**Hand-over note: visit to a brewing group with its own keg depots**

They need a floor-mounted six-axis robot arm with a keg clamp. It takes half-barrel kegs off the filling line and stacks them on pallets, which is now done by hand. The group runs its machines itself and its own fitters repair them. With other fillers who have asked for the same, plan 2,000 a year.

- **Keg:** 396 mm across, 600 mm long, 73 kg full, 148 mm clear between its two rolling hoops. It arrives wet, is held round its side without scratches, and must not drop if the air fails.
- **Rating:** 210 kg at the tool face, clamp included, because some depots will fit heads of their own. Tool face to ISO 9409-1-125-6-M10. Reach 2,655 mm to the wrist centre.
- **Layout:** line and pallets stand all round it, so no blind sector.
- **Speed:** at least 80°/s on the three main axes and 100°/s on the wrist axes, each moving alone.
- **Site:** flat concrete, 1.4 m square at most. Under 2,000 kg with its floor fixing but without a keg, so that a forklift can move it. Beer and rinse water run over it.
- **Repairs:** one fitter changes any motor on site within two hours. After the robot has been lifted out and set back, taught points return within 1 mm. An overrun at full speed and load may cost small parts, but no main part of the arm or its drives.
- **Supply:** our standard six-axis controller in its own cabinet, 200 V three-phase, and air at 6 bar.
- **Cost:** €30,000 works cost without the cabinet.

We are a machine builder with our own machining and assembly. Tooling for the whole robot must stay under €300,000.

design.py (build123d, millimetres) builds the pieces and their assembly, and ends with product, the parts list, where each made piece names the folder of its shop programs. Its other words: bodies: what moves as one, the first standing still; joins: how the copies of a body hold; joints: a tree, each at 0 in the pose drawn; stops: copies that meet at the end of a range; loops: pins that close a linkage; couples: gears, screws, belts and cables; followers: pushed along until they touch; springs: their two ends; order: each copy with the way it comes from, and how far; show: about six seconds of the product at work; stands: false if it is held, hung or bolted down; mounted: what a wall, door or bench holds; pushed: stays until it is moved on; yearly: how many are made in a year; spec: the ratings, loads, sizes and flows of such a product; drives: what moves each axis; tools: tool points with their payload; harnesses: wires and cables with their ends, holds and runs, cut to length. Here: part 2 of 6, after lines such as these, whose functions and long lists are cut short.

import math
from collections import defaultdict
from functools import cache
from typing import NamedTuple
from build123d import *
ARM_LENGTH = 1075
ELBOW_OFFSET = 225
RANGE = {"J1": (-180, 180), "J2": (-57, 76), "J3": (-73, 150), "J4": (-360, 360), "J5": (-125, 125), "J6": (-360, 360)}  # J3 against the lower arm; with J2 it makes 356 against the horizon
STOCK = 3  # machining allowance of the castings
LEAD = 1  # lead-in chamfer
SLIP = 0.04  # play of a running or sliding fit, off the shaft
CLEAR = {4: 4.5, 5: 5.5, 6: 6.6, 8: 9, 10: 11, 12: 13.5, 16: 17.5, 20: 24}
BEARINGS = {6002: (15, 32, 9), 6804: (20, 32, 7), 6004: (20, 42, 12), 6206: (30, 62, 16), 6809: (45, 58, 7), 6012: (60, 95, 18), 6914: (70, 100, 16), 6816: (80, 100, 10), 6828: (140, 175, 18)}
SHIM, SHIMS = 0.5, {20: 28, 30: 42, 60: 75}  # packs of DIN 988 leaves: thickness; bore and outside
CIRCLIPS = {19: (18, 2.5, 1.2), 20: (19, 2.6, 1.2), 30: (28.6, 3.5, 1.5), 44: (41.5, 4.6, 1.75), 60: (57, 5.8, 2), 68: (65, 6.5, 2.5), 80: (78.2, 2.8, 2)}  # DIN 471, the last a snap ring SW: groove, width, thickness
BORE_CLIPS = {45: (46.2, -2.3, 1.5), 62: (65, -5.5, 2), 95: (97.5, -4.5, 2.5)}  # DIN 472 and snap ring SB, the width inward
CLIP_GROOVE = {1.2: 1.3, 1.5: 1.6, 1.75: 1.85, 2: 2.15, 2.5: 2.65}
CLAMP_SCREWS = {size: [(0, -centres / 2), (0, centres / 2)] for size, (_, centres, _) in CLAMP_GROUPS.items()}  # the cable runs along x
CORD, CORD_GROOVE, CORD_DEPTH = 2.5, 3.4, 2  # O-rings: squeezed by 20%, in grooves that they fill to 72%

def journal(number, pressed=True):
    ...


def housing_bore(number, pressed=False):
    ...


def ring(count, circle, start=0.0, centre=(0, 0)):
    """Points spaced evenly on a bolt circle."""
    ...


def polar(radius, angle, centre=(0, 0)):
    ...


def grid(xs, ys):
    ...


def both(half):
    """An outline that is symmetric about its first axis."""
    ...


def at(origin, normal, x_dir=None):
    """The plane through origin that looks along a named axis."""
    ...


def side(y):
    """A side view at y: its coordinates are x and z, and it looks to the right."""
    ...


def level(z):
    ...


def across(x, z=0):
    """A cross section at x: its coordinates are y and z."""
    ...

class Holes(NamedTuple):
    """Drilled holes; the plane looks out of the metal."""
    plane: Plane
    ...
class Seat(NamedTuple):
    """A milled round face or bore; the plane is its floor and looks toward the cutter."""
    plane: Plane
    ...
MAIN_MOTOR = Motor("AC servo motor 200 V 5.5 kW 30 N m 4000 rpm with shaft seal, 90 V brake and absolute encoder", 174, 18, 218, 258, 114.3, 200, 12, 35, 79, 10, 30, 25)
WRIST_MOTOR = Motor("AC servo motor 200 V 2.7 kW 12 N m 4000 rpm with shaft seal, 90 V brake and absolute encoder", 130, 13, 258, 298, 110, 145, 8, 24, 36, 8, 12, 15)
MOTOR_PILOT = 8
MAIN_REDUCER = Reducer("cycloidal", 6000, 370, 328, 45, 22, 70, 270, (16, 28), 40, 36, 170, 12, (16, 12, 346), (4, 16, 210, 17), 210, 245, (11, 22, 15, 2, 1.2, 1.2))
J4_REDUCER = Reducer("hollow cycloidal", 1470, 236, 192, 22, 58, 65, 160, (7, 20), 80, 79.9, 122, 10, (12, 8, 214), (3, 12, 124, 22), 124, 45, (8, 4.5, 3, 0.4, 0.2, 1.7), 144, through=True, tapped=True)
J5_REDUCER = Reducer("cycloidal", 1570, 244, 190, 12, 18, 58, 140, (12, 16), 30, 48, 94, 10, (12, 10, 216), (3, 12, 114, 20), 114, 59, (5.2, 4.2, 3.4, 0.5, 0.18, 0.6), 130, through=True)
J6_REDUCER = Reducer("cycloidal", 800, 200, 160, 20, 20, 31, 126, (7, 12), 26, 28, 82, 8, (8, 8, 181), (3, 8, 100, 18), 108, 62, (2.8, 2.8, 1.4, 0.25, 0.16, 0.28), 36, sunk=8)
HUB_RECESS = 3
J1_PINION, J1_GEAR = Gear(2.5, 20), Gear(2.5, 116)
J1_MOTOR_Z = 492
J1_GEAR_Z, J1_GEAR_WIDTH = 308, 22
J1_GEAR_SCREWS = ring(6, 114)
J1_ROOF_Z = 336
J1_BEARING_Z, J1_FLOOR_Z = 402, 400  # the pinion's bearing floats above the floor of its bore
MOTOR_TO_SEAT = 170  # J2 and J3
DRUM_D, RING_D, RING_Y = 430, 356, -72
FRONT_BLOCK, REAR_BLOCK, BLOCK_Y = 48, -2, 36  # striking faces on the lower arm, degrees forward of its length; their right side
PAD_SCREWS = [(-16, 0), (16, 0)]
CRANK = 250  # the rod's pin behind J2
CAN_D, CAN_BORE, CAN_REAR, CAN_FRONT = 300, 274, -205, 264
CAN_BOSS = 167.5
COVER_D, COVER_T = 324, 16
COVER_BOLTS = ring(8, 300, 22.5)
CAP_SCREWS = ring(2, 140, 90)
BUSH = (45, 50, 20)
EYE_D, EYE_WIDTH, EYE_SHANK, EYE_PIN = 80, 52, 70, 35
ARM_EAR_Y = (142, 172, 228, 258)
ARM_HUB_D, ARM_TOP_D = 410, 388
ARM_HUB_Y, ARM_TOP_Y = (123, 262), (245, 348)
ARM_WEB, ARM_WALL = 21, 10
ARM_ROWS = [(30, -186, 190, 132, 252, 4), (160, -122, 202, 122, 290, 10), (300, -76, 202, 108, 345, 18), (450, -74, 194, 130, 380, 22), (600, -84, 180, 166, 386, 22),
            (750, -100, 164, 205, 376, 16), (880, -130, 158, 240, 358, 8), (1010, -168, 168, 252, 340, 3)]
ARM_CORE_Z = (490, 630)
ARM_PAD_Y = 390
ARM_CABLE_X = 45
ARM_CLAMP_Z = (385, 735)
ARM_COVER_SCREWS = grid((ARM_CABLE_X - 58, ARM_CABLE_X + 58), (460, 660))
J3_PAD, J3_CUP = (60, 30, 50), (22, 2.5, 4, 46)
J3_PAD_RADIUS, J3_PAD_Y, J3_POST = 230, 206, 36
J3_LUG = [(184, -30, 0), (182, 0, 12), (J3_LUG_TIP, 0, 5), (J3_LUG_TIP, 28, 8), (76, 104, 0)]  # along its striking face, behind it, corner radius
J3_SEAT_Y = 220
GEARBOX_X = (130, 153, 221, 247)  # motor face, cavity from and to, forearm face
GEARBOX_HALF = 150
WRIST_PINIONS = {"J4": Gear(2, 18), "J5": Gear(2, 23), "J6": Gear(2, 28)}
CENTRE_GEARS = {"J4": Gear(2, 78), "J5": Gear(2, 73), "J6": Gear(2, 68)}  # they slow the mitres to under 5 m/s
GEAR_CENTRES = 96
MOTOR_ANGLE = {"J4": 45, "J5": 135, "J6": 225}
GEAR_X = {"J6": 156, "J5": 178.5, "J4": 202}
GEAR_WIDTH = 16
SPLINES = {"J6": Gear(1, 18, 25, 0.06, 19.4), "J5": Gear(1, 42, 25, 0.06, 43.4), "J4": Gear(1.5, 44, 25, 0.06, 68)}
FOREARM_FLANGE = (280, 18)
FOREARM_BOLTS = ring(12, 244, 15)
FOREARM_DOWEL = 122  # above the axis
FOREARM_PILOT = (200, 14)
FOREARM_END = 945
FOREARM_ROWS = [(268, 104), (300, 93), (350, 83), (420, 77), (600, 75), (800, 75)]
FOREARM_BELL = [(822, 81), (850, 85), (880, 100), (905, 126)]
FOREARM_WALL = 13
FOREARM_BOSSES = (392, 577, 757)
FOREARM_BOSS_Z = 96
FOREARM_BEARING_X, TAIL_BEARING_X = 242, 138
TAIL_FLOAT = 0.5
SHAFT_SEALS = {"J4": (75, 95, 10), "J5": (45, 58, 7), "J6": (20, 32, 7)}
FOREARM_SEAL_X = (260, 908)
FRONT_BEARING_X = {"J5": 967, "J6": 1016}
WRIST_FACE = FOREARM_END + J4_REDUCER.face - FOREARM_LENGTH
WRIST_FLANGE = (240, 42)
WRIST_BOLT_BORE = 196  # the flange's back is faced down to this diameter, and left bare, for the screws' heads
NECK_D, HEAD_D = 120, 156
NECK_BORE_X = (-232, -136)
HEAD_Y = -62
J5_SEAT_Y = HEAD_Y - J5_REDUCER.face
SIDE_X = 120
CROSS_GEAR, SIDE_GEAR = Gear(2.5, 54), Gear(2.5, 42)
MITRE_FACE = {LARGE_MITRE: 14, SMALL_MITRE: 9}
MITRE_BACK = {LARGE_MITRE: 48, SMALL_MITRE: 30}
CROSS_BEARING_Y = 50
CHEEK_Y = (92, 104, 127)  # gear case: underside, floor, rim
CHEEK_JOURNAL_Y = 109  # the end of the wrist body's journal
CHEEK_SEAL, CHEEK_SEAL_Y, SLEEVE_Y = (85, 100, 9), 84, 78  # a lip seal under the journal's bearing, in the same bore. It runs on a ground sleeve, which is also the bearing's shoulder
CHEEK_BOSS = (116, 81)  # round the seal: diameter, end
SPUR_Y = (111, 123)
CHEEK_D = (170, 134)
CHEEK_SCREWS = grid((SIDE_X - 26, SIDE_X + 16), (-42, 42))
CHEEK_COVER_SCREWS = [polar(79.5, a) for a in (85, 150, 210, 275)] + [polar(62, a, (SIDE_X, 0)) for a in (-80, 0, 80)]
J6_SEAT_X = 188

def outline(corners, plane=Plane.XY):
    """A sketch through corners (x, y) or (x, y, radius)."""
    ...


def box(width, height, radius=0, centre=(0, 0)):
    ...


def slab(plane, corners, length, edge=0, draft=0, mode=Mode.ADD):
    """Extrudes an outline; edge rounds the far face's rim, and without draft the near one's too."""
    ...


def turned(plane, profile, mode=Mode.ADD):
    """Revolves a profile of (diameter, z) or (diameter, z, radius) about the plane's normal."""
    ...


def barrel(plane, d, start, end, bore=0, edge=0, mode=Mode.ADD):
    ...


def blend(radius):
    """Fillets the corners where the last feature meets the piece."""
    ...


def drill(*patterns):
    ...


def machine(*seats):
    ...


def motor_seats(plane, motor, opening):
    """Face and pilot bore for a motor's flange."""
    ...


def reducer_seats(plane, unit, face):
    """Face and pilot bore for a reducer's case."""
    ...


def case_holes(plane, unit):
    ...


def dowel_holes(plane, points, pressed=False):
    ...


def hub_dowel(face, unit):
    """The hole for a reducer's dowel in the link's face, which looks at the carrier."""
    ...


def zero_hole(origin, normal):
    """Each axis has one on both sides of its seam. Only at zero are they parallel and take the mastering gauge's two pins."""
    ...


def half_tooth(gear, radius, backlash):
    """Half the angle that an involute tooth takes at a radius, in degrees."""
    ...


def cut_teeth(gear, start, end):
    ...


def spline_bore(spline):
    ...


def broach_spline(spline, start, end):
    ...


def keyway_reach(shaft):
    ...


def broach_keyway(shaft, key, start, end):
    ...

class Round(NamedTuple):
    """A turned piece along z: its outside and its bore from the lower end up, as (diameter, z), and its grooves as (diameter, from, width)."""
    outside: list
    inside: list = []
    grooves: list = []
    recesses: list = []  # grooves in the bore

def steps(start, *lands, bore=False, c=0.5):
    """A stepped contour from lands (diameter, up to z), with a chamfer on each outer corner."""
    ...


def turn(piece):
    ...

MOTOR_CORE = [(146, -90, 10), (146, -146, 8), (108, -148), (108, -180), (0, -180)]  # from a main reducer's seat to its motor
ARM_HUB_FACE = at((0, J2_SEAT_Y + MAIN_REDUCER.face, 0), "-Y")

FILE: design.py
ARM_TOP_FACE = at((0, J3_SEAT_Y + MAIN_REDUCER.face, ARM_LENGTH), "-Y")
ARM_BOLT_FACES = [at(face.offset(-ARM_WEB).origin, "+Y") for face in (ARM_HUB_FACE, ARM_TOP_FACE)]
ARM_PIN_FACE = at((-CRANK, ARM_EAR_Y[3], 0), "+Y")
ARM_PIN_SCREWS = ring(2, 54, 90)
ARM_CLAMPS = [at((ARM_CABLE_X, ARM_PAD_Y, z), "+Y", (0, 0, 1)) for z in ARM_CLAMP_Z]
J3_PADS = [at((J3_POST / 2 * way, J3_PAD_Y, ARM_LENGTH - J3_PAD_RADIUS), name, (0, 0, 1)) for way, name in ((1, "+X"), (-1, "-X"))]
ARM_COVER_FACE = at((0, ARM_PAD_Y, 0), "+Y", (0, 0, 1))
ARM_COVER_POINTS = [(z, x) for x, z in ARM_COVER_SCREWS]
ARM_SEATS = {
    "right side": [seat for face in (ARM_HUB_FACE, ARM_TOP_FACE) for seat in (Seat(face.offset(HUB_RECESS), 330, opening=150), Seat(face, MAIN_REDUCER.hub, HUB_RECESS, 150, lead=LEAD))],
    "left side": [*[Seat(face, 246, opening=160) for face in ARM_BOLT_FACES], Seat(ARM_PIN_FACE, 76, opening=EYE_PIN - 2 * STOCK)]}
FORK_BORE = Seat(ARM_PIN_FACE.offset(ARM_EAR_Y[0] - ARM_EAR_Y[3] - 1), EYE_PIN, ARM_EAR_Y[3] - ARM_EAR_Y[0] + 1, EYE_PIN - 2 * STOCK, lead=LEAD)  # through both ears in line
ARM_FIXTURE_HOLES = [Holes(face.offset(-6), ring(3, 122), CLEAR[6], ARM_WEB - 11) for face in ARM_BOLT_FACES]  # for the screws that hold the casting on the mill
BLOCK_PLUG = Holes(side(BLOCK_Y), [(45, 295)], 16, 26, tapped=True)  # for a stop that narrows J2's range; a screw keeps it clean
ARM_DOWELS = [hub_dowel(face, MAIN_REDUCER) for face in (ARM_HUB_FACE, ARM_TOP_FACE)]
ARM_HOLES = [*[Holes(face, MAIN_REDUCER.hub_points, CLEAR[16], ARM_WEB + 1) for face in ARM_BOLT_FACES],
             Holes(ARM_PIN_FACE, ARM_PIN_SCREWS, 6, 14, tapped=True),
             *[Holes(seat, CLAMP_SCREWS[5], 6, 14, tapped=True) for seat in ARM_CLAMPS],
             Holes(ARM_COVER_FACE, ARM_COVER_POINTS, 6, 12, tapped=True),
             Holes(J3_PADS[0], PAD_SCREWS, 6, J3_POST + 3, tapped=True),
             *ARM_DOWELS,
             zero_hole((ARM_HUB_D / 2, 172, 0), "+X"), zero_hole((-ARM_TOP_D / 2, 272, ARM_LENGTH), "-X"),
             BLOCK_PLUG]


def arm_beam(rows, wall=0):
    sections = [outline([(rear + wall, left - wall, 30 - wall), (rear + taper + wall, right + wall, 30 - wall), (front - taper - wall, right + wall, 30 - wall), (front - wall, left - wall, 30 - wall)], level(z))
                for z, rear, front, right, left, taper in rows]
    with BuildPart() as beam:
        loft(sections)
    return beam.part


@cache
def arm_core():
    with BuildPart() as core:
        add(arm_beam(ARM_ROWS, ARM_WALL))
        turned(at((0, 0, 0), "+Y"), [(0, 0), (DRUM_D + 38, 0), (DRUM_D + 38, 136), (ARM_HUB_D + 6, 146, 8), (ARM_HUB_D + 6, 166, 8), (ARM_HUB_D - 12, 186, 8),
                                     (ARM_HUB_D - 12, 400), (0, 400)], Mode.SUBTRACT)  # it keeps a full wall round the skirt's recess
        turned(at((0, 0, ARM_LENGTH), "+Y"), [(0, 0), (ARM_TOP_D + 34, 0), (ARM_TOP_D + 34, 257), (ARM_TOP_D + 6, 272), (ARM_TOP_D + 6, 400), (0, 400)], Mode.SUBTRACT)
        slab(side(268), box(320, 12, centre=(0, ARM_LENGTH - J3_PAD_RADIUS - 24)), 80, 4, mode=Mode.SUBTRACT)  # a rib under the J3 stops' post
        for z in ARM_CORE_Z:
            barrel(at((ARM_CABLE_X, 0, z), "+Y"), 70, 300, 440)
    return core.part


@cache
def lower_arm_casting():
    hub, top = at((0, 0, 0), "+Y"), at((0, 0, ARM_LENGTH), "+Y")
    with BuildPart() as arm:
        add(arm_beam(ARM_ROWS))
        # Blocks that strike the J2 stops
        slab(side(190), [polar(200, 90 - FRONT_BLOCK), (*polar(325, 90 - FRONT_BLOCK), 8), (205, 262, 8), (120, 262), (120, 160)], 190 - BLOCK_Y, 5)
        blend(12)
        slab(side(150), [polar(200, 90 - REAR_BLOCK), (*polar(325, 90 - REAR_BLOCK), 10), (110, 335, 20), (140, 200)], 150 - BLOCK_Y, 6)
        barrel(hub, DRUM_D + 14, 0, ARM_HUB_Y[0] + 3, mode=Mode.SUBTRACT)
        barrel(top, ARM_TOP_D + 14, 150, ARM_TOP_Y[0] + 2, mode=Mode.SUBTRACT)
        # Hubs, the balancer's fork, and pads for clamps and cover
        turned(hub, [(0, ARM_HUB_Y[0]), (ARM_HUB_D, ARM_HUB_Y[0], 3), (ARM_HUB_D - 4, ARM_HUB_Y[1], 16), (0, ARM_HUB_Y[1])])
        blend(8)
        turned(top, [(0, ARM_TOP_Y[0]), (ARM_TOP_D, ARM_TOP_Y[0], 2), (ARM_TOP_D - 4, ARM_TOP_Y[1], 16), (0, ARM_TOP_Y[1])])
        blend(8)
        for right, left in ((ARM_EAR_Y[0], ARM_EAR_Y[1]), (ARM_EAR_Y[2], ARM_EAR_Y[3] + STOCK)):
            slab(side(left), both([(-150, 110), (-CRANK - 46, 30, 42)]), left - right, 4)
            blend(8)
        slab([seat.offset(-34) for seat in ARM_CLAMPS], box(40, 96, 8), 34, 3)
        blend(12)
        slab(side(250), box(J3_POST, J3_PAD[0] + 4, 3, (0, ARM_LENGTH - J3_PAD_RADIUS)), 250 - J3_PAD_Y + J3_PAD[1] / 2)
        barrel([at((x, ARM_PAD_Y, z), "+Y", (0, 0, 1)) for x, z in ARM_COVER_SCREWS], 26, -16, 0, edge=2)
        blend(3)
        # Cored rooms: the beam, the skirts over the reducers and the recesses for the bolts
        add(arm_core(), mode=Mode.SUBTRACT)
        with BuildPart(mode=Mode.SUBTRACT):
            for face, bolts, d in zip((ARM_HUB_FACE, ARM_TOP_FACE), ARM_BOLT_FACES, (ARM_HUB_D, ARM_TOP_D)):
                turned(face, [(0, -6), (146, -6), (150, 2 * STOCK), (d - 36, 2 * STOCK, 6), (d - 34, 30), (d - 18, 32), (d - 16, 72), (0, 72)])
                barrel(face, 100, -ARM_WEB, 0)
                turned(bolts, [(0, -6), (150, -6), (160, STOCK), (d - 56, STOCK, 16), (d - 44, 150), (0, 150)])
        barrel(ARM_PIN_FACE, EYE_PIN - 2 * STOCK, -130, 10, mode=Mode.SUBTRACT)
        slab(side(104), [(12, 200), (12, 274, 10), (70, 274, 10), (94, 312, 5), (132, 168)], 40, mode=Mode.SUBTRACT)
        slab(side(104), [(146, 242, 8), (142, 204, 8), (116, 186), (134, 150), (208, 217, 8), (192, 242, 8)], 44, mode=Mode.SUBTRACT)
    return arm.part


@cache
def make_lower_arm():
    with BuildPart() as arm:
        add(lower_arm_casting())
        machine(*sum(ARM_SEATS.values(), []), FORK_BORE)
        drill(*ARM_FIXTURE_HOLES, *ARM_HOLES)
    return arm.part


# ================================================================ elbow casing
J3_SEAT = at((0, J3_SEAT_Y, 0), "+Y")
J3_MOTOR_FACE = at((0, J3_SEAT_Y - MOTOR_TO_SEAT, 0), "-Y")
GEARBOX_FRONT = across(GEARBOX_X[3], ELBOW_OFFSET)
GEARBOX_REAR = at((GEARBOX_X[0], 0, ELBOW_OFFSET), "-X")
WRIST_MOTOR_FACES = {axis: at((GEARBOX_X[0], *polar(GEAR_CENTRES, angle, (0, ELBOW_OFFSET))), "-X") for axis, angle in MOTOR_ANGLE.items()}
APRON_X = 242
SERVICE_FACE = at((APRON_X, -82, -28), "+X")
SERVICE_D, SERVICE_SCREWS, SERVICE_AIR, SERVICE_IO = 106, ring(2, 88), (0, 16), (0, -16)
J3_INLET, J3_OUTLET = at((-50, 85, -89), "-Z"), at((-89, 95, -50), "-X")
GEARBOX_INLET, GEARBOX_OUTLET = at((195, -GEARBOX_HALF, 157), "-Y"), at((185, -GEARBOX_HALF, 280), "-Y")
BRACKET_FACE = at((185, GEARBOX_HALF, 290), "+Y")
BRACKET_SCREWS = [(-20, 0), (20, 0)]
APRON_CLAMP = at((APRON_X, 40, -44), "+X", (0, 1, -1))
TOP_BARS, TOP_BAR_Z, APRON_BARS = (168, 214), ELBOW_OFFSET + 153, (-70, 30)  # seats for equipment
DISH_PADS, DISH_PAD_Y = [polar(145, 130), polar(145, 230)], 120
CASING_SEATS = {
    "left side": reducer_seats(J3_SEAT, MAIN_REDUCER, ARM_TOP_D + 4),
    "right side": motor_seats(J3_MOTOR_FACE, MAIN_MOTOR, 108),
    "front": [Seat(GEARBOX_FRONT, FOREARM_FLANGE[0] + 10, opening=FOREARM_PILOT[0] - 2 * STOCK),
              Seat(across(GEARBOX_X[2] - 1, ELBOW_OFFSET), FOREARM_PILOT[0], GEARBOX_X[3] - GEARBOX_X[2] + 1, FOREARM_PILOT[0] - 2 * STOCK, lead=LEAD),
              Seat(across(TAIL_BEARING_X - TAIL_FLOAT, ELBOW_OFFSET), housing_bore(6002), GEARBOX_X[1] - TAIL_BEARING_X + TAIL_FLOAT, lead=LEAD),
              Seat(across(TAIL_BEARING_X - 2, ELBOW_OFFSET), 26, 2 - TAIL_FLOAT)],
    "rear": [seat for face in WRIST_MOTOR_FACES.values() for seat in (Seat(face, 182, opening=WRIST_MOTOR.pilot - 2 * STOCK), Seat(face.offset(-24), WRIST_MOTOR.pilot, 24, WRIST_MOTOR.pilot - 2 * STOCK, lead=LEAD))]}
CASING_DOWEL = dowel_holes(GEARBOX_FRONT, [(0, FOREARM_DOWEL)], pressed=True)
CASING_HOLES = [case_holes(J3_SEAT, MAIN_REDUCER), Holes(J3_MOTOR_FACE, MAIN_MOTOR.bolts, 12, 20, tapped=True),
                Holes(GEARBOX_FRONT, FOREARM_BOLTS, 12, GEARBOX_X[3] - GEARBOX_X[2] + 4, tapped=True), CASING_DOWEL,
                zero_hole((2 - ARM_TOP_D / 2, J3_SEAT_Y - 12, 0), "-X"), Holes(level(TOP_BAR_Z), grid(TOP_BARS, (-50, 50)), 10, 14, tapped=True),
                *[Holes(face, WRIST_MOTOR.bolts, 8, 14, tapped=True, drilled=16.5) for face in WRIST_MOTOR_FACES.values()],
                *[Holes(port, [(0, 0)], 8, 12, tapped=True, drilled=50) for port in (J3_INLET, GEARBOX_INLET)],
                *[Holes(port, [(0, 0)], 12, 30, tapped=True, drilled=46) for port in (J3_OUTLET, GEARBOX_OUTLET)],
                Holes(BRACKET_FACE, BRACKET_SCREWS, 8, 10, tapped=True), Holes(SERVICE_FACE, SERVICE_SCREWS, 6, 11, tapped=True), Holes(APRON_CLAMP, CLAMP_SCREWS[4], 6, 13, tapped=True),
                Holes(side(-GEARBOX_HALF - 1), grid((160, 205), APRON_BARS), 8, 24, tapped=True), Holes(side(DISH_PAD_Y), DISH_PADS, 8, 12, tapped=True),
                Holes(J3_OUTLET, [(-27, -62)], 6, 10, tapped=True)]


@cache
def elbow_casing_casting():
    rear, front = GEARBOX_X[0] - STOCK, GEARBOX_X[3] + STOCK
    with BuildPart() as casing:
        # The apron under the gearbox, open behind round the J3 motor, and the web to the dish
        slab(side(140), [(110, -112, 14), (APRON_X, -112, 30), (APRON_X, 110, 14), (rear + 8, 110, 14), (rear + 8, -50, 20)], 140 + GEARBOX_HALF - 3, 10)
        slab(side(188), [(-20, -176), (232, -104, 30), (222, 215, 20), (rear + 8, 215, 10), (rear + 8, 150, 40), (-20, 176)], 59, 8)  # its top edge sweeps up into the gearbox
        blend(8)
        slab(side(166), [(60, -96), (APRON_X - 26, -96, 16), (APRON_X - 26, 76, 10), (60, 76)], 166 + GEARBOX_HALF - 19, 6, mode=Mode.SUBTRACT)
        slab(level(-111), [(125, -140), (125, 150), (-20, 150), (-20, 70)], 11, 4)
        # Dish over the J3 reducer, the motor's pedestal, and the lugs of the J3 stops
        turned(J3_SEAT, [(0, STOCK), (ARM_TOP_D - 4, STOCK), (ARM_TOP_D - 6, -42, 14), (340, -84, 30), (220, -104, 20), (0, -104)])
        slab(J3_MOTOR_FACE.offset(-80), box(178, 178, 16), 80 + STOCK)
        blend(5)
        face = J3_POST / 2 + J3_PAD[2]
        for limit, way in zip(RANGE["J3"], (1, -1)):
            slab(side(J3_PAD_Y + 12).rotated((0, 90 + limit - way, 0)), [(x, way * (face + depth), radius) for x, depth, radius in J3_LUG], 36, 3)
        # Gearbox
        slab(across(rear, ELBOW_OFFSET), box(2 * GEARBOX_HALF, 292, 34), GEARBOX_X[3] - 11 - rear, 8)
        blend(3)
        barrel(GEARBOX_FRONT, FOREARM_FLANGE[0] + 4, -20, STOCK)
        blend(3)
        # Bars on the roof and on the apron, the rim behind them, and two pads on the dish
        slab([at((x, 0, TOP_BAR_Z - 9), "+Z") for x in TOP_BARS], box(24, 126, 10), 9, 2, draft=8)
        slab(at((rear + 16, 0, TOP_BAR_Z - 9), "+Z"), box(14, 220, 6), 8, 2, draft=8)
        slab([at((186, 4 - GEARBOX_HALF, z), "-Y") for z in APRON_BARS], box(78, 26, 6), 5, 1.5, draft=8)
        turned([side(DISH_PAD_Y).shift_origin((x, DISH_PAD_Y, z)) for x, z in DISH_PADS], [(0, -24), (40, -24), (26, 0, 3), (0, 0)])
        # Cored rooms
        cored = MAIN_REDUCER.pilot - 2 * STOCK
        turned(J3_SEAT, [(0, 5), (cored, 5), (cored, -64, 5), (220, -78, 20), (96, -78, 4), (96, -90, 4), *MOTOR_CORE], Mode.SUBTRACT)
        barrel(across(0, ELBOW_OFFSET), FOREARM_PILOT[0] - 2 * STOCK, GEARBOX_X[1], front + 1, mode=Mode.SUBTRACT)
        slab(across(GEARBOX_X[1], ELBOW_OFFSET), box(260, 254, 24), GEARBOX_X[2] - GEARBOX_X[1], mode=Mode.SUBTRACT)
        slab(side(166), [(GEARBOX_X[1] + 3, 122, 8), (206, 104, 8), (204, 196, 8), (GEARBOX_X[1] + 3, 196, 8)], 60, mode=Mode.SUBTRACT)
        for face in WRIST_MOTOR_FACES.values():
            barrel(face, WRIST_MOTOR.pilot - 2 * STOCK, -25, 5, mode=Mode.SUBTRACT)
        barrel(SERVICE_FACE, 68, -30, 5, mode=Mode.SUBTRACT)
        slab(across(APRON_X - 30), box(116, 60, 24, (54, 36)), 35, mode=Mode.SUBTRACT)
    return casing.part


@cache
def make_elbow_casing():
    with BuildPart() as casing:
        add(elbow_casing_casting())
        machine(*sum(CASING_SEATS.values(), []))
        drill(*CASING_HOLES)
    return casing.part


# ================================================================ forearm
FOREARM_AXIS = across(0)
FOREARM_ROOT = at((GEARBOX_X[3], 0, 0), "-X")
FOREARM_TIP = across(FOREARM_END)
FOREARM_BOLT_FACE = across(GEARBOX_X[3] + FOREARM_FLANGE[1])
FOREARM_CLAMPS = [at((x, 0, FOREARM_BOSS_Z), "+Z") for x in FOREARM_BOSSES]
FOREARM_GROOVE = (FOREARM_ROOT.offset(4), FOREARM_PILOT[0] - 4, CORD_GROOVE)
FOREARM_PLUG = at((925, -133, 0), "-Y")
SEAL_MOUTH_X = FOREARM_SEAL_X[1] + SHAFT_SEALS["J4"][2] + LEAD
BOLT_FACE_BORE = 216  # the flange's back is turned down to this diameter
FOREARM_SEATS = {
    "root": [Seat(FOREARM_ROOT.offset(FOREARM_PILOT[1]), FOREARM_PILOT[0] + 10, opening=BEARINGS[6914][1] - 2 * STOCK),
             Seat(FOREARM_ROOT, FOREARM_FLANGE[0] + 4, FOREARM_PILOT[1], boss=FOREARM_PILOT[0] - SLIP, lead=LEAD),
             Seat(at((FOREARM_BEARING_X + BEARINGS[6914][2], 0, 0), "-X"), housing_bore(6914), FOREARM_BEARING_X + BEARINGS[6914][2] - GEARBOX_X[3] + FOREARM_PILOT[1], 90, lead=LEAD),
             Seat(at((FOREARM_SEAL_X[0] + SHAFT_SEALS["J4"][2], 0, 0), "-X"), SHAFT_SEALS["J4"][1], SHAFT_SEALS["J4"][2] + 2, 90, lead=0.5)],
    "tip": [Seat(FOREARM_TIP.offset(HUB_RECESS), 270, opening=90), Seat(FOREARM_TIP, J4_REDUCER.hub, HUB_RECESS, 90, lead=LEAD),
            Seat(across(SEAL_MOUTH_X), SHAFT_SEALS["J4"][1] + 3, FOREARM_END - SEAL_MOUTH_X, 90), Seat(across(FOREARM_SEAL_X[1]), SHAFT_SEALS["J4"][1], SEAL_MOUTH_X - FOREARM_SEAL_X[1], 90, lead=LEAD)]}
TIP_DOWEL = hub_dowel(FOREARM_TIP, J4_REDUCER)
FOREARM_HOLES = [Holes(FOREARM_ROOT, FOREARM_BOLTS, CLEAR[12], FOREARM_FLANGE[1] + 1), Holes(FOREARM_TIP, J4_REDUCER.hub_points, 12, 26, tapped=True),
                 dowel_holes(FOREARM_ROOT, [(0, -FOREARM_DOWEL)]), TIP_DOWEL, zero_hole((FOREARM_END - 8, 0, 133), "+Z"),
                 *[Holes(seat, CLAMP_SCREWS[4], 6, 13, tapped=True) for seat in FOREARM_CLAMPS], Holes(FOREARM_PLUG, [(0, 0)], 12, 20, tapped=True, drilled=92)]


@cache
def forearm_outside():
    root, back = GEARBOX_X[3] - STOCK, GEARBOX_X[3] - FOREARM_PILOT[1] - STOCK
    pilot, flange, tip = FOREARM_PILOT[0] / 2 + STOCK, FOREARM_FLANGE[0] / 2, FOREARM_END + HUB_RECESS + STOCK
    with BuildPart() as forearm:
        with BuildSketch():
            with BuildLine():
                Polyline(FOREARM_BELL[-1], (912, 133), (tip, 133), (tip, 0), (back, 0), (back, pilot), (root, pilot), (root, flange), (FOREARM_ROWS[0][0], flange), FOREARM_ROWS[0])
                Spline(*FOREARM_ROWS, tangents=((1, -0.4), (1, 0)))
                Polyline(FOREARM_ROWS[-1], (808, 81), FOREARM_BELL[0])
                Spline(*FOREARM_BELL, tangents=((1, 0), (1, 1.2)))
            make_face()
        revolve(axis=Axis.X)
        with BuildPart():  # the flange's back is drafted from the parting
            barrel(FOREARM_BOLT_FACE, FOREARM_FLANGE[0], 0, 3 * STOCK)
            slab(side(flange + 1), [(FOREARM_ROWS[0][0] + STOCK, 0), *both([(FOREARM_ROWS[0][0] + 0.2, flange + 1), (root, flange + 1)])], 2 * flange + 2, mode=Mode.INTERSECT)
        slab([seat.offset(-50) for seat in FOREARM_CLAMPS], box(35, 97, 14), 50, 3, draft=1.5)
        blend(8)
    return forearm.part


@cache
def forearm_core():
    seat = BEARINGS[6914][1] - 2 * STOCK
    shoulder = FOREARM_BEARING_X + BEARINGS[6914][2] - STOCK
    with BuildPart() as core:
        turned(FOREARM_AXIS, [(0, 150), (seat, 150), (seat, shoulder), (90, shoulder), (90, 275, 4), (164, 280, 10), *[(2 * (r - FOREARM_WALL), x, 100) for x, r in FOREARM_ROWS[2:-1]],
                              (124, 815, 60), (140, 860, 40), (170, 894, 8), (90, 900, 4), (90, 1030), (0, 1030)])
    return core.part


@cache
def make_forearm():
    with BuildPart() as forearm:
        add(forearm_outside())
        add(forearm_core(), mode=Mode.SUBTRACT)
        machine(*sum(FOREARM_SEATS.values(), []))
        barrel(FOREARM_GROOVE[0], FOREARM_PILOT[0] + 2, 0, CORD_GROOVE, FOREARM_GROOVE[1], mode=Mode.SUBTRACT)
        barrel(FOREARM_BOLT_FACE, FOREARM_FLANGE[0] + 2, 0, 3 * STOCK, BOLT_FACE_BORE, mode=Mode.SUBTRACT)
        drill(*FOREARM_HOLES)
    return forearm.part


# ================================================================ wrist housings
WRIST_SEAT = at((WRIST_FACE, 0, 0), "-X")
WRIST_BOLT_FACE = across(WRIST_FACE + WRIST_FLANGE[1])
HEAD_FACE = side(HEAD_Y)
CROSS_AXIS, SIDE_AXIS = at((0, 0, 0), "+Y"), at((SIDE_X, 0, 0), "+Y")
CROSS_CLIP_Y = CROSS_BEARING_Y + 2 * BEARINGS[6206][2]
NECK_SPACER = 42

NECK_CLIP_X = NECK_BORE_X[1] - 2 * BEARINGS[6012][2] - NECK_SPACER
# Grease goes in at the mitres, between the neck's bearings and at the gear case, and out behind each of the three reducers. The plugged holes opposite hold the casting on the mill
WRIST_INLETS, WRIST_PLUGS = ([at((x, way * (NECK_D / 2 + 3), 0), name) for x in (-131, -186)] for way, name in ((1, "+Y"), (-1, "-Y")))
WRIST_PAD = at((WRIST_FACE + 20, -125, 0), "-Y")  # for the user's equipment
WRIST_PORTS = [Holes(port, [(0, 0)], 8, 12, tapped=True, drilled=22) for port in WRIST_INLETS + WRIST_PLUGS]


def clip_groove(plane, size):
    """A groove for a bore's circlip: its lower flank, diameter and width."""
    return plane, BORE_CLIPS[size][0], CLIP_GROOVE[BORE_CLIPS[size][2]]


WRIST_GROOVES = {"flange": clip_groove(at((NECK_CLIP_X, 0, 0), "-X"), 95), "cheek side": clip_groove(CROSS_AXIS.offset(CROSS_CLIP_Y), 62)}
JOURNAL_GROOVE = (CROSS_AXIS.offset(CHEEK_Y[1]), CIRCLIPS[80][0], CLIP_GROOVE[CIRCLIPS[80][2]])
WRIST_SEATS = {
    "flange": [*reducer_seats(WRIST_SEAT, J4_REDUCER, WRIST_FLANGE[0] + 4), Seat(at((NECK_BORE_X[1], 0, 0), "-X"), housing_bore(6012), NECK_BORE_X[1] - NECK_BORE_X[0], 89)],
    "reducer side": [Seat(HEAD_FACE.offset(HUB_RECESS), HEAD_D + 4, opening=92), Seat(HEAD_FACE, J5_REDUCER.hub, HUB_RECESS, 92, lead=LEAD)],
    "cheek side": [Seat(CROSS_AXIS.offset(SLEEVE_Y), 118, CHEEK_JOURNAL_Y - SLEEVE_Y, boss=journal(6816), lead=LEAD), Seat(CROSS_AXIS.offset(CHEEK_JOURNAL_Y), 84, opening=56),
                   Seat(CROSS_AXIS.offset(CROSS_BEARING_Y), housing_bore(6206), CHEEK_JOURNAL_Y - CROSS_BEARING_Y, 56, lead=LEAD)]}
HEAD_DOWEL = hub_dowel(HEAD_FACE, J5_REDUCER)
WRIST_HOLES = [Holes(WRIST_SEAT, J4_REDUCER.case_points, CLEAR[8], WRIST_FLANGE[1] + 1), Holes(HEAD_FACE, J5_REDUCER.hub_points, 12, 23, tapped=True, drilled=26), Holes(WRIST_PAD, CLAMP_SCREWS[2], 6, 14, tapped=True),
               HEAD_DOWEL, zero_hole((WRIST_FACE + 10, 0, WRIST_FLANGE[0] / 2), "+Z"), zero_hole((0, HEAD_Y + 8, HEAD_D / 2), "+Z")]


@cache
def wrist_body_casting():
    face, front = WRIST_FACE - STOCK, WRIST_FACE + WRIST_FLANGE[1]
    with BuildPart() as wrist:
        turned(FOREARM_AXIS, [(0, face), (WRIST_FLANGE[0], face), (WRIST_FLANGE[0], front - 20), (WRIST_FLANGE[0] - 6, front - 17), (WRIST_FLANGE[0] - 6, front + STOCK, 2), (194, front + STOCK), (186, front + 10, 5),
                              (NECK_D + 4, front + 16, 16), (NECK_D, -150), (NECK_D, -20), (0, -20)])
        slab(WRIST_PAD.offset(-20), box(34, 76, 8), 20, 2)
        for port in WRIST_INLETS:
            barrel(port, 20, -NECK_D - 6, 0, edge=2)
        low = HEAD_Y - HUB_RECESS - STOCK
        turned(CROSS_AXIS, [(0, low), (HEAD_D, low), (HEAD_D, 22, 10), (132, 38, 10), (130, CHEEK_BOSS[1] - 4, 10), (86, CHEEK_BOSS[1] - 4), (86, CHEEK_JOURNAL_Y + STOCK), (0, CHEEK_JOURNAL_Y + STOCK)])
        cored = J4_REDUCER.pilot - 2 * STOCK
        turned(FOREARM_AXIS, [(0, face - 1), (cored, face - 1), (cored, NECK_BORE_X[0], 5), (89, NECK_BORE_X[0]), (89, -10), (0, -10)], Mode.SUBTRACT)
        turned(CROSS_AXIS, [(0, low - 1), (92, low - 1), (92, 38, 12), (56, 40), (56, 115), (0, 115)], Mode.SUBTRACT)
    return wrist.part


@cache
def make_wrist_body():
    with BuildPart() as wrist:
        add(wrist_body_casting())
        machine(*sum(WRIST_SEATS.values(), []))
        barrel(WRIST_BOLT_FACE, WRIST_FLANGE[0] + 2, 0, 2 * STOCK, WRIST_BOLT_BORE, mode=Mode.SUBTRACT)
        for plane, d, width in WRIST_GROOVES.values():
            barrel(plane, d, 0, width, mode=Mode.SUBTRACT)
        barrel(JOURNAL_GROOVE[0], BEARINGS[6816][0] + 2, 0, JOURNAL_GROOVE[2], JOURNAL_GROOVE[1], mode=Mode.SUBTRACT)
        drill(*WRIST_PORTS, *WRIST_HOLES)
    return wrist.part


TILT_RING = side(J5_SEAT_Y + J5_REDUCER.flange)
J6_SEAT = across(J6_SEAT_X)
J6_FLOOR_X = J6_SEAT_X + J6_REDUCER.gear_z - 1.5  # it leaves a wall of 6.5 round the side shaft's bearings
CHEEK_SEAT = CROSS_AXIS.offset(CHEEK_Y[0])
TILT_GROOVE = clip_groove(SIDE_AXIS.offset(CROSS_CLIP_Y), 62)
J6_OUTLET = Plane((165, *polar(J6_REDUCER.outer / 2, 45)), (1, 0, 0), (0, *polar(1, 45)))
TILT_SEATS = {
    "ring": [Seat(TILT_RING, J5_REDUCER.outer + 6, opening=J5_REDUCER.pilot - 8 - 2 * STOCK), Seat(TILT_RING.offset(-37), J5_REDUCER.pilot - 8, 37, 160, lead=LEAD)],
    "nose": [*reducer_seats(J6_SEAT, J6_REDUCER, 232), Seat(across(J6_FLOOR_X), 144, opening=62)],
    "cheek side": [Seat(SIDE_AXIS.offset(CHEEK_Y[0]), 190, opening=56), Seat(SIDE_AXIS.offset(CROSS_BEARING_Y), housing_bore(6206), CHEEK_Y[0] - CROSS_BEARING_Y, 56, lead=LEAD)]}
TILT_HOLES = [case_holes(TILT_RING, J5_REDUCER), case_holes(J6_SEAT, J6_REDUCER), Holes(CHEEK_SEAT, CHEEK_SCREWS, 8, 16, tapped=True), Holes(J6_OUTLET, [(0, 0)], 6, 10, tapped=True, drilled=26),
              zero_hole((0, HEAD_Y - 14, J5_REDUCER.outer / 2), "+Z"), zero_hole((J6_SEAT_X - 8, 0, J6_REDUCER.outer / 2), "+Z")]


@cache
def tilting_housing_casting():
    front = J6_SEAT_X + STOCK
    with BuildPart() as housing:
        barrel(TILT_RING, J5_REDUCER.outer, -36, STOCK, edge=2)
        turned(FOREARM_AXIS, [(0, 85), (24, 85), (190, 146, 20), (J6_REDUCER.outer, front), (0, front)])
        slab(side(66), both([(150, 60), (108, 42, 20), (84, 10, 10)]), 140)  # the web runs into the ring
        slab(side(-68), both([(184, 52, 6), (60, 104), (40, 104)]), 31, 5)
        slab(side(CHEEK_Y[0] + STOCK), both([(186, 40, 6), (150, 64, 20), (76, 56, 14)]), 31, 2)
        barrel(SIDE_AXIS, 94, 44, 70, edge=4)
        barrel(J6_OUTLET, 15, -10, 0, edge=1)
        split(bisect_by=CHEEK_SEAT.offset(STOCK), keep=Keep.BOTTOM)
        cored = J6_REDUCER.pilot - 2 * STOCK
        barrel(TILT_RING, J5_REDUCER.pilot - 8 - 2 * STOCK, -36.5, 5, mode=Mode.SUBTRACT)
        turned(FOREARM_AXIS, [(0, 110), (62, 110), (62, J6_FLOOR_X + STOCK), (cored, J6_FLOOR_X + STOCK, 4), (cored, front + 1), (0, front + 1)], Mode.SUBTRACT)
        barrel(SIDE_AXIS, 56, -26, 100, edge=6, mode=Mode.SUBTRACT)
    return housing.part


@cache
def make_tilting_housing():
    with BuildPart() as housing:
        add(tilting_housing_casting())
        machine(*sum(TILT_SEATS.values(), []))
        barrel(TILT_GROOVE[0], TILT_GROOVE[1], 0, TILT_GROOVE[2], mode=Mode.SUBTRACT)
        drill(*TILT_HOLES)
    return housing.part


def cheek_outline(plane, inset=0):
    """The outline round both spur gears."""
    large, small = (d / 2 - inset for d in CHEEK_D)
    lean = math.degrees(math.acos((large - small) / SIDE_X))
    with BuildSketch() as sketch:
        with BuildLine():
            ThreePointArc(polar(large, lean), (-large, 0), polar(large, -lean))
            Line(polar(large, -lean), polar(small, -lean, (SIDE_X, 0)))
            ThreePointArc(polar(small, -lean, (SIDE_X, 0)), (SIDE_X + small, 0), polar(small, lean, (SIDE_X, 0)))
            Line(polar(small, lean, (SIDE_X, 0)), polar(large, lean))
        make_face()
    return plane * sketch.sketch


# The gear case and its cover have their z along J5.
CHEEK_SPIGOT, CHEEK_FACED = 6, 70  # the underside is faced from this x on, where it lies on the tilting housing
CHEEK_REBATE = (J6_SEAT_X - 3, J6_REDUCER.outer / 2 + 2)  # milled clear of the J6 reducer's flange: from x, up to z
CHEEK_SEATS = {
    "underside": [Seat(at((SIDE_X, 0, CHEEK_Y[0] - CHEEK_SPIGOT), "-Z"), 72, opening=46), Seat(at((SIDE_X, 0, CHEEK_Y[0]), "-Z"), 2 * (SIDE_X - CHEEK_FACED), CHEEK_SPIGOT, boss=BEARINGS[6206][1] - SLIP, lead=LEAD)],
    "rim": [Seat(level(CHEEK_SEAL_Y), housing_bore(6816), CHEEK_Y[1] - CHEEK_SEAL_Y, 94, lead=0.5), Seat(at((SIDE_X, 0, SPUR_Y[0] - 3), "+Z"), SIDE_GEAR.tip_d + 4, CHEEK_Y[2] - SPUR_Y[0] + 3, SIDE_GEAR.tip_d - 4),
            Seat(level(CHEEK_Y[1] - 6), 15, 6, points=CHEEK_SCREWS)]}
CHEEK_HOLES = [Holes(level(CHEEK_Y[1] - 6), CHEEK_SCREWS, CLEAR[8], 7), Holes(level(CHEEK_Y[2]), CHEEK_COVER_SCREWS, 5, 12, tapped=True)]


@cache
def gear_case_casting():
    with BuildPart() as case:
        extrude(cheek_outline(level(CHEEK_Y[0] - STOCK), -0.8), CHEEK_Y[2] - CHEEK_Y[0] + 2 * STOCK, taper=1.2)
        beside, spigot = at((SIDE_X, 0, CHEEK_Y[0] - STOCK), "+Z"), BEARINGS[6206][1] + 2 * STOCK
        turned(beside, [(0, 0), (spigot + 1, 0), (spigot, -CHEEK_SPIGOT), (0, -CHEEK_SPIGOT)])
        turned(Plane.XY, [(0, CHEEK_Y[0]), (CHEEK_BOSS[0] + 2, CHEEK_Y[0]), (CHEEK_BOSS[0], CHEEK_BOSS[1], 2), (0, CHEEK_BOSS[1])])
        extrude(cheek_outline(level(CHEEK_Y[1] + 40), 10), -40, taper=1.5, mode=Mode.SUBTRACT)
        for plane, d in ((level(CHEEK_Y[0] - STOCK), 94), (beside, 46)):
            turned(plane, [(0, -20), (d + 1, -20), (d, 0), (d + 1, 20), (0, 20)], Mode.SUBTRACT)
    return case.part


@cache
def make_gear_case():
    with BuildPart() as case:
        add(gear_case_casting())
        split(bisect_by=level(CHEEK_Y[2]), keep=Keep.BOTTOM)
        machine(*sum(CHEEK_SEATS.values(), []))
        with BuildPart(mode=Mode.SUBTRACT):
            slab(level(CHEEK_Y[0]), box(CHEEK_D[0], CHEEK_D[0], centre=(CHEEK_FACED + CHEEK_D[0] / 2, 0)), -STOCK - 1)
            barrel(at((SIDE_X, 0, 0), "+Z"), 80, 0, CHEEK_Y[1], mode=Mode.SUBTRACT)
        slab(level(CHEEK_REBATE[1]), box(20, 80, centre=(CHEEK_REBATE[0] + 10, 0)), -20, mode=Mode.SUBTRACT)
        drill(*CHEEK_HOLES)
    return case.part


# ================================================================ balancer can
CAN_SIDES = [at((0, way * CAN_BOSS, 0), name) for way, name in ((1, "+Y"), (-1, "-Y"))]
CAN_BACK = at((0, 0, CAN_REAR), "-Z")
CAN_OPENING = 110
CAN_SEATS = {
    "mouth": [Seat(level(CAN_FRONT), COVER_D + 6, opening=CAN_BORE), Seat(level(CAN_FRONT - 9), CAN_BORE + 2 * STOCK, 9, CAN_BORE, lead=LEAD)],
    **{name: [Seat(face, 96), Seat(face.offset(-BUSH[2] - 1), BUSH[1], BUSH[2] + 1, lead=LEAD)] for name, face in zip(("left trunnion", "right trunnion"), CAN_SIDES)}}
CAN_HOLES = [Holes(level(CAN_FRONT), COVER_BOLTS, 10, 22, tapped=True), Holes(CAN_BACK, CAP_SCREWS, 6, 15, tapped=True)]


@cache
def can_outside():
    with BuildPart() as can:
        turned(Plane.XY, [(0, CAN_REAR), (CAN_D, CAN_REAR, 46), (CAN_D, CAN_FRONT - 60, 20), (COVER_D, CAN_FRONT - 36, 10), (COVER_D, CAN_FRONT + STOCK), (0, CAN_FRONT + STOCK)])
        turned(CAN_SIDES, [(0, -45), (120, -45), (88, STOCK), (0, STOCK)])
        blend(12)
        slab([at((80, y, -35), "+X") for y in (-88, 88)], box(56, 44, 6), 54, 3, draft=3)  # feet
    return can.part


@cache
def can_core():
    with BuildPart() as core:
        turned(Plane.XY, [(0, CAN_REAR - 70), (CAN_OPENING, CAN_REAR - 70), (CAN_OPENING, CAN_REAR + 12), (CAN_BORE, CAN_REAR + 12, 33), (CAN_BORE, CAN_FRONT + 90), (0, CAN_FRONT + 90)])
    return core.part


@cache
def can_casting():
    with BuildPart() as can:
        add(can_outside())
        add(can_core(), mode=Mode.SUBTRACT)
    return can.part


@cache
def make_balancer_can():
    with BuildPart() as can:
        add(can_casting())
        machine(*sum(CAN_SEATS.values(), []))
        drill(*CAN_HOLES)
    return can.part


# ================================================================ gears and shafts
def pinion_blank(motor, gear, lands, bolt_z):
    """A pinion that sits on its motor's shaft with a key and one bolt, in the motor's coordinates."""
    end = lands[-1][1]
    bores = [(motor.shaft, motor.shaft_length), (CLEAR[8], bolt_z)] + [(14, end)] * (bolt_z < end)
    return Round(steps(MOTOR_PILOT + 2, *lands), steps(MOTOR_PILOT + 2, bores[0], bore=True)[:2] + steps(MOTOR_PILOT + 2, *bores, bore=True, c=0)[1:],
                 recesses=[(2 * keyway_reach(motor.shaft) + 2, motor.shaft_length - 6, 6)])


PINION_TEETH = {"J1": (J1_MOTOR_Z - J1_GEAR_Z - J1_GEAR_WIDTH - 2, J1_MOTOR_Z - J1_GEAR_Z + 2),
                **{axis: (x - GEARBOX_X[0] - 1, x - GEARBOX_X[0] + GEAR_WIDTH + 1) for axis, x in GEAR_X.items()}}
PINION_BOLT_Z = {"J1": 119, "J4": 56, "J5": 56, "J6": PINION_TEETH["J6"][1]}
PINION_GEARS = {"J1": J1_PINION, **WRIST_PINIONS}
MOTORS = {"J1": MAIN_MOTOR, "J2": MAIN_MOTOR, "J3": MAIN_MOTOR, "J4": WRIST_MOTOR, "J5": WRIST_MOTOR, "J6": WRIST_MOTOR}
PINION_BEARING_Z = J1_MOTOR_Z - J1_BEARING_Z - BEARINGS[6012][2]
PINION_HUBS = {"J4": [(44, 42), (30, PINION_TEETH["J4"][0])], "J5": [(40, PINION_TEETH["J5"][0])], "J6": [(44, PINION_TEETH["J6"][0])]}
PINIONS = {"J1": pinion_blank(MAIN_MOTOR, J1_PINION, [(68, PINION_BEARING_Z), (journal(6012), PINION_BEARING_Z + 20), (43, PINION_TEETH["J1"][0]), (J1_PINION.tip_d, PINION_TEETH["J1"][1])], PINION_BOLT_Z["J1"]),
           **{axis: pinion_blank(WRIST_MOTOR, gear, [*PINION_HUBS[axis], (gear.tip_d, PINION_TEETH[axis][1])], PINION_BOLT_Z[axis]) for axis, gear in WRIST_PINIONS.items()}}


@cache
def make_pinion(axis):
    motor = MOTORS[axis]
    with BuildPart() as pinion:
        turn(PINIONS[axis])
        broach_keyway(motor.shaft, motor.key, 0, motor.shaft_length - 3)
        cut_teeth(PINION_GEARS[axis], *PINION_TEETH[axis])
    return pinion.part


J1_GEAR_TOP = J1_ROOF_Z + BEARINGS[6828][2] - J1_GEAR_Z
J1_SLEEVE = (96, 104)  # bore, pilot
J1_CENTRE_GEAR = Round(steps(-3, (J1_SLEEVE[1] - SLIP, 0), (J1_GEAR.tip_d, J1_GEAR_WIDTH), (149, J1_ROOF_Z - J1_GEAR_Z), (journal(6828), J1_GEAR_TOP)), steps(-3, (J1_SLEEVE[0], J1_GEAR_TOP), bore=True))
J1_GEAR_SEAT = Seat(level(J1_GEAR_TOP - 10), 14, 10, CLEAR[8], points=J1_GEAR_SCREWS)
J1_GEAR_HOLES = Holes(level(J1_GEAR_TOP), J1_GEAR_SCREWS, CLEAR[8], J1_GEAR_TOP + 1)


@cache
def make_j1_centre_gear():
    with BuildPart() as gear:
        turn(J1_CENTRE_GEAR)
        drill(J1_GEAR_HOLES)
        machine(J1_GEAR_SEAT)
        cut_teeth(J1_GEAR, 0, J1_GEAR_WIDTH)
    return gear.part


CENTRE_BLANKS = {axis: Round(steps(0, (gear.tip_d, GEAR_WIDTH)), steps(0, (spline_bore(SPLINES[axis]), GEAR_WIDTH), bore=True)) for axis, gear in CENTRE_GEARS.items()}


@cache
def make_centre_gear(axis):
    with BuildPart() as gear:
        turn(CENTRE_BLANKS[axis])
        broach_spline(SPLINES[axis], 0, GEAR_WIDTH)
        cut_teeth(CENTRE_GEARS[axis], 0, GEAR_WIDTH)
    return gear.part


def shaft_groove(size, z, behind=False):
    """The groove for a circlip that bears on the face at z."""
    width = CLIP_GROOVE[CIRCLIPS[size][2]]
    return CIRCLIPS[size][0], z - width * behind, width


# The three concentric shafts; z is the distance from J3 along the forearm.
GEAR_CLIPS = {"J6": 19, "J5": 44, "J4": 68}
SHAFT_SPLINES = {"J6": [(147, 177), (1052, 1070)], "J5": [(174, 202), (1054, 1078)], "J4": [(196.5, 230), (952, 982)]}
SHAFT_BEARINGS = {"J6": (6804, 189), "J5": (6809, 214), "J4": (6914, FOREARM_BEARING_X)}
SHAFT_TUBES = {"J6": (25, 0), "J5": (48, 30), "J4": (75, 56)}  # the inner one whirls above 4000 rpm, and runs at 1530
FRONT_SEAL_X = {axis: x + BEARINGS[SHAFT_BEARINGS[axis][0]][2] + 1 for axis, x in FRONT_BEARING_X.items()}
SPLINE_LEAD = 1.5  # where the wrist is pushed on
SEAL_TRACKS = {"J6": 19.9, "J5": 44.9, "J4": 75}  # h11; the front bearings pass over the inner two without touching
SEAL_CONES = {"J6": (17.5, 4), "J5": (41.5, 5), "J4": (70.5, 7)}  # DIN 3760 lead-ins: diameter at the start, length


def shaft_blank(axis, inner=None):
    (rear, rear_end), (front, end) = SHAFT_SPLINES[axis]
    spline, (number, seat), (d, bore) = SPLINES[axis], SHAFT_BEARINGS[axis], SHAFT_TUBES[axis]
    neck = spline.root_d - 0.25
    track, (cone, length), shoulder = SEAL_TRACKS[axis], SEAL_CONES[axis], front - 12
    body = [(d, FRONT_BEARING_X[axis] - 3), (journal(number), FRONT_SEAL_X[axis] - 1)] if axis in FRONT_BEARING_X else []
    lands = [(spline.tip_d, rear_end), (neck, seat), (journal(number), seat + BEARINGS[number][2]), *body, (track, shoulder)]
    nose = [(track, shoulder - length), (cone, shoulder), (neck, shoulder), *steps(shoulder, (neck, front), (spline.tip_d, end))[2:-2], (spline.tip_d, end - SPLINE_LEAD), (spline.tip_d - 2 * SPLINE_LEAD, end)]
    grooves = [shaft_groove(GEAR_CLIPS[axis], GEAR_X[axis], True)]
    if not inner:
        return Round(steps(TAIL_BEARING_X, (journal(6002), rear), *lands)[:-2] + nose, [], grooves)
    (number, seat), (_, seal, width) = SHAFT_BEARINGS[inner], SHAFT_SEALS[inner]
    mouth = [(housing_bore(number), FRONT_SEAL_X[inner] + width)] + [(seal + 2, end)] * (FRONT_SEAL_X[inner] + width < end)
    return Round(steps(rear, *lands)[:-2] + nose, steps(rear, (housing_bore(number), seat + BEARINGS[number][2]), (bore, FRONT_BEARING_X[inner]), *mouth, bore=True), grooves)


SHAFTS = {"J6": shaft_blank("J6"), "J5": shaft_blank("J5", "J6"), "J4": shaft_blank("J4", "J5")}


@cache
def make_drive_shaft(axis):
    with BuildPart() as shaft:
        turn(SHAFTS[axis])
        for span in SHAFT_SPLINES[axis]:
            cut_teeth(SPLINES[axis], *span)
    return shaft.part


# Circlip, gear, spacer and bearing make a closed stack on each shaft, so that the three are caught between casing and forearm.
GEAR_SPACERS = {axis: Round(steps(GEAR_X[axis] + GEAR_WIDTH, (d, SHAFT_BEARINGS[axis][1]), c=0.3), steps(GEAR_X[axis] + GEAR_WIDTH, (SPLINES[axis].tip_d + 0.1, SHAFT_BEARINGS[axis][1]), bore=True, c=0.3))
                for axis, d in (("J6", 24), ("J5", 49), ("J4", 77))}


def make_gear_spacer(axis):
    with BuildPart() as spacer:
        turn(GEAR_SPACERS[axis])
    return spacer.part


COUPLING_LENGTH = 58  # it is bonded to the pinion, against its shoulder, and slides on the shaft's spline with 4 mm to spare
COUPLING = Round(steps(0, (27, COUPLING_LENGTH)), steps(0, (spline_bore(SPLINES["J6"]), COUPLING_LENGTH), bore=True, c=LEAD))


@cache
def make_coupling():
    with BuildPart() as sleeve:
        turn(COUPLING)
        broach_spline(SPLINES["J6"], 0, COUPLING_LENGTH)
    return sleeve.part


MITRE_TIP, MITRE_FORM, MITRE_ROOT = 0.85, -0.6, -1.1  # in modules from the pitch cone; the involute ends at the second


def on_cone(gear, height, share=1.0):
    """Diameter and z of a point on the back cone, so many modules above the pitch cone, scaled toward the apex."""
    rise = height * gear.module * math.sqrt(0.5)
    return round(share * (gear.pitch_d + 2 * rise), 3), round(share * (gear.pitch_d / 2 - rise), 3)


def mitre_toe(gear):
    return 1 - MITRE_FACE[gear] / (gear.pitch_d * math.sqrt(0.5))


def mitre_front(gear):
    return on_cone(gear, MITRE_ROOT - 0.2, mitre_toe(gear))[1]


def mitre_gap(gear, count=7):
    """Points round one tooth gap at the heel, from tip to tip, so many on each involute; the gap is centred on +x."""
    virtual, top = gear._replace(teeth=gear.teeth * math.sqrt(2)), MITRE_TIP + 0.1
    heights = [top + (MITRE_FORM - top) * k / (count - 1) for k in range(count)]
    half = {h: math.sqrt(2) * (180 / virtual.teeth - half_tooth(virtual, virtual.pitch_d / 2 + h * gear.module, gear.backlash)) for h in heights}
    corners = [(*polar(on_cone(gear, h)[0] / 2, angle), on_cone(gear, h)[1]) for h, angle in half.items()]
    d, z = on_cone(gear, MITRE_ROOT)
    corners.append((d / 2, corners[-1][1] - (MITRE_FORM - MITRE_ROOT) * gear.module * math.tan(math.radians(15)), z))
    return corners + [(x, -y, z) for x, y, z in reversed(corners)]


def mitre_blank(gear, lands, bores=(), **more):
    toe, front, back = mitre_toe(gear), mitre_front(gear), MITRE_BACK[gear]
    heel = on_cone(gear, MITRE_ROOT - 0.2)
    outside = [on_cone(gear, MITRE_TIP, toe), on_cone(gear, MITRE_TIP), heel, (heel[0], back), (lands[0][0], back), *steps(back, *lands)[2:]]
    hole = steps(front, *bores, bore=True) if bores else [(0, front), (0, lands[-1][1])]
    return Round(outside, [outside[0], on_cone(gear, MITRE_ROOT - 0.2, toe), *hole], **more)


def mitre_section(gear, share):
    """A tooth gap, so far from the apex toward the heel."""
    d, z = on_cone(gear, 2 * MITRE_TIP)
    *points, peak = [Vector(x, y, z) * (share * gear.pitch_d / (x + z)) for x, y, z in (*mitre_gap(gear), (d / 2, 0, z))]
    left, right = points[:len(points) // 2], points[len(points) // 2:]
    lines = [(left[-2], left[-1]), (left[-1], right[0]), (right[0], right[1]), (right[-1], peak), (peak, left[0])]
    return Face(Wire([Edge.make_spline(left[:-1]), Edge.make_spline(right[1:]), *[Edge.make_line(*ends) for ends in lines]]))


def cut_mitre_teeth(gear):
    with BuildPart() as gap:
        loft([mitre_section(gear, share) for share in (mitre_toe(gear) - 0.01, 1.01)], ruled=True)
    add([Rot(Z=(k + 0.5) * 360 / gear.teeth) * gap.part for k in range(gear.teeth)], mode=Mode.SUBTRACT)


J6_PINION_BEARINGS = (40, 163)  # a 6004 and a 6804. The first takes 1.3 kN at J6's rated torque, for 9000 hours, and 3.2 of its static 5.0 at the peak
J6_PINION_SEAT = J6_PINION_BEARINGS[0] + BEARINGS[6004][2]
J6_PINION_CLIP = J6_PINION_BEARINGS[1] + BEARINGS[6804][2] + SHIM
J6_PINION_SHOULDER, J6_PINION_SPLINE = 178, (190, 208)
J5_PINION_SOCKET = (200, 226)
J5_WHEEL_END, J6_WHEEL_END = 56, 35
CROSS_KEY = (8, 7, 28, 105)  # DIN 6885: width, height, length, middle
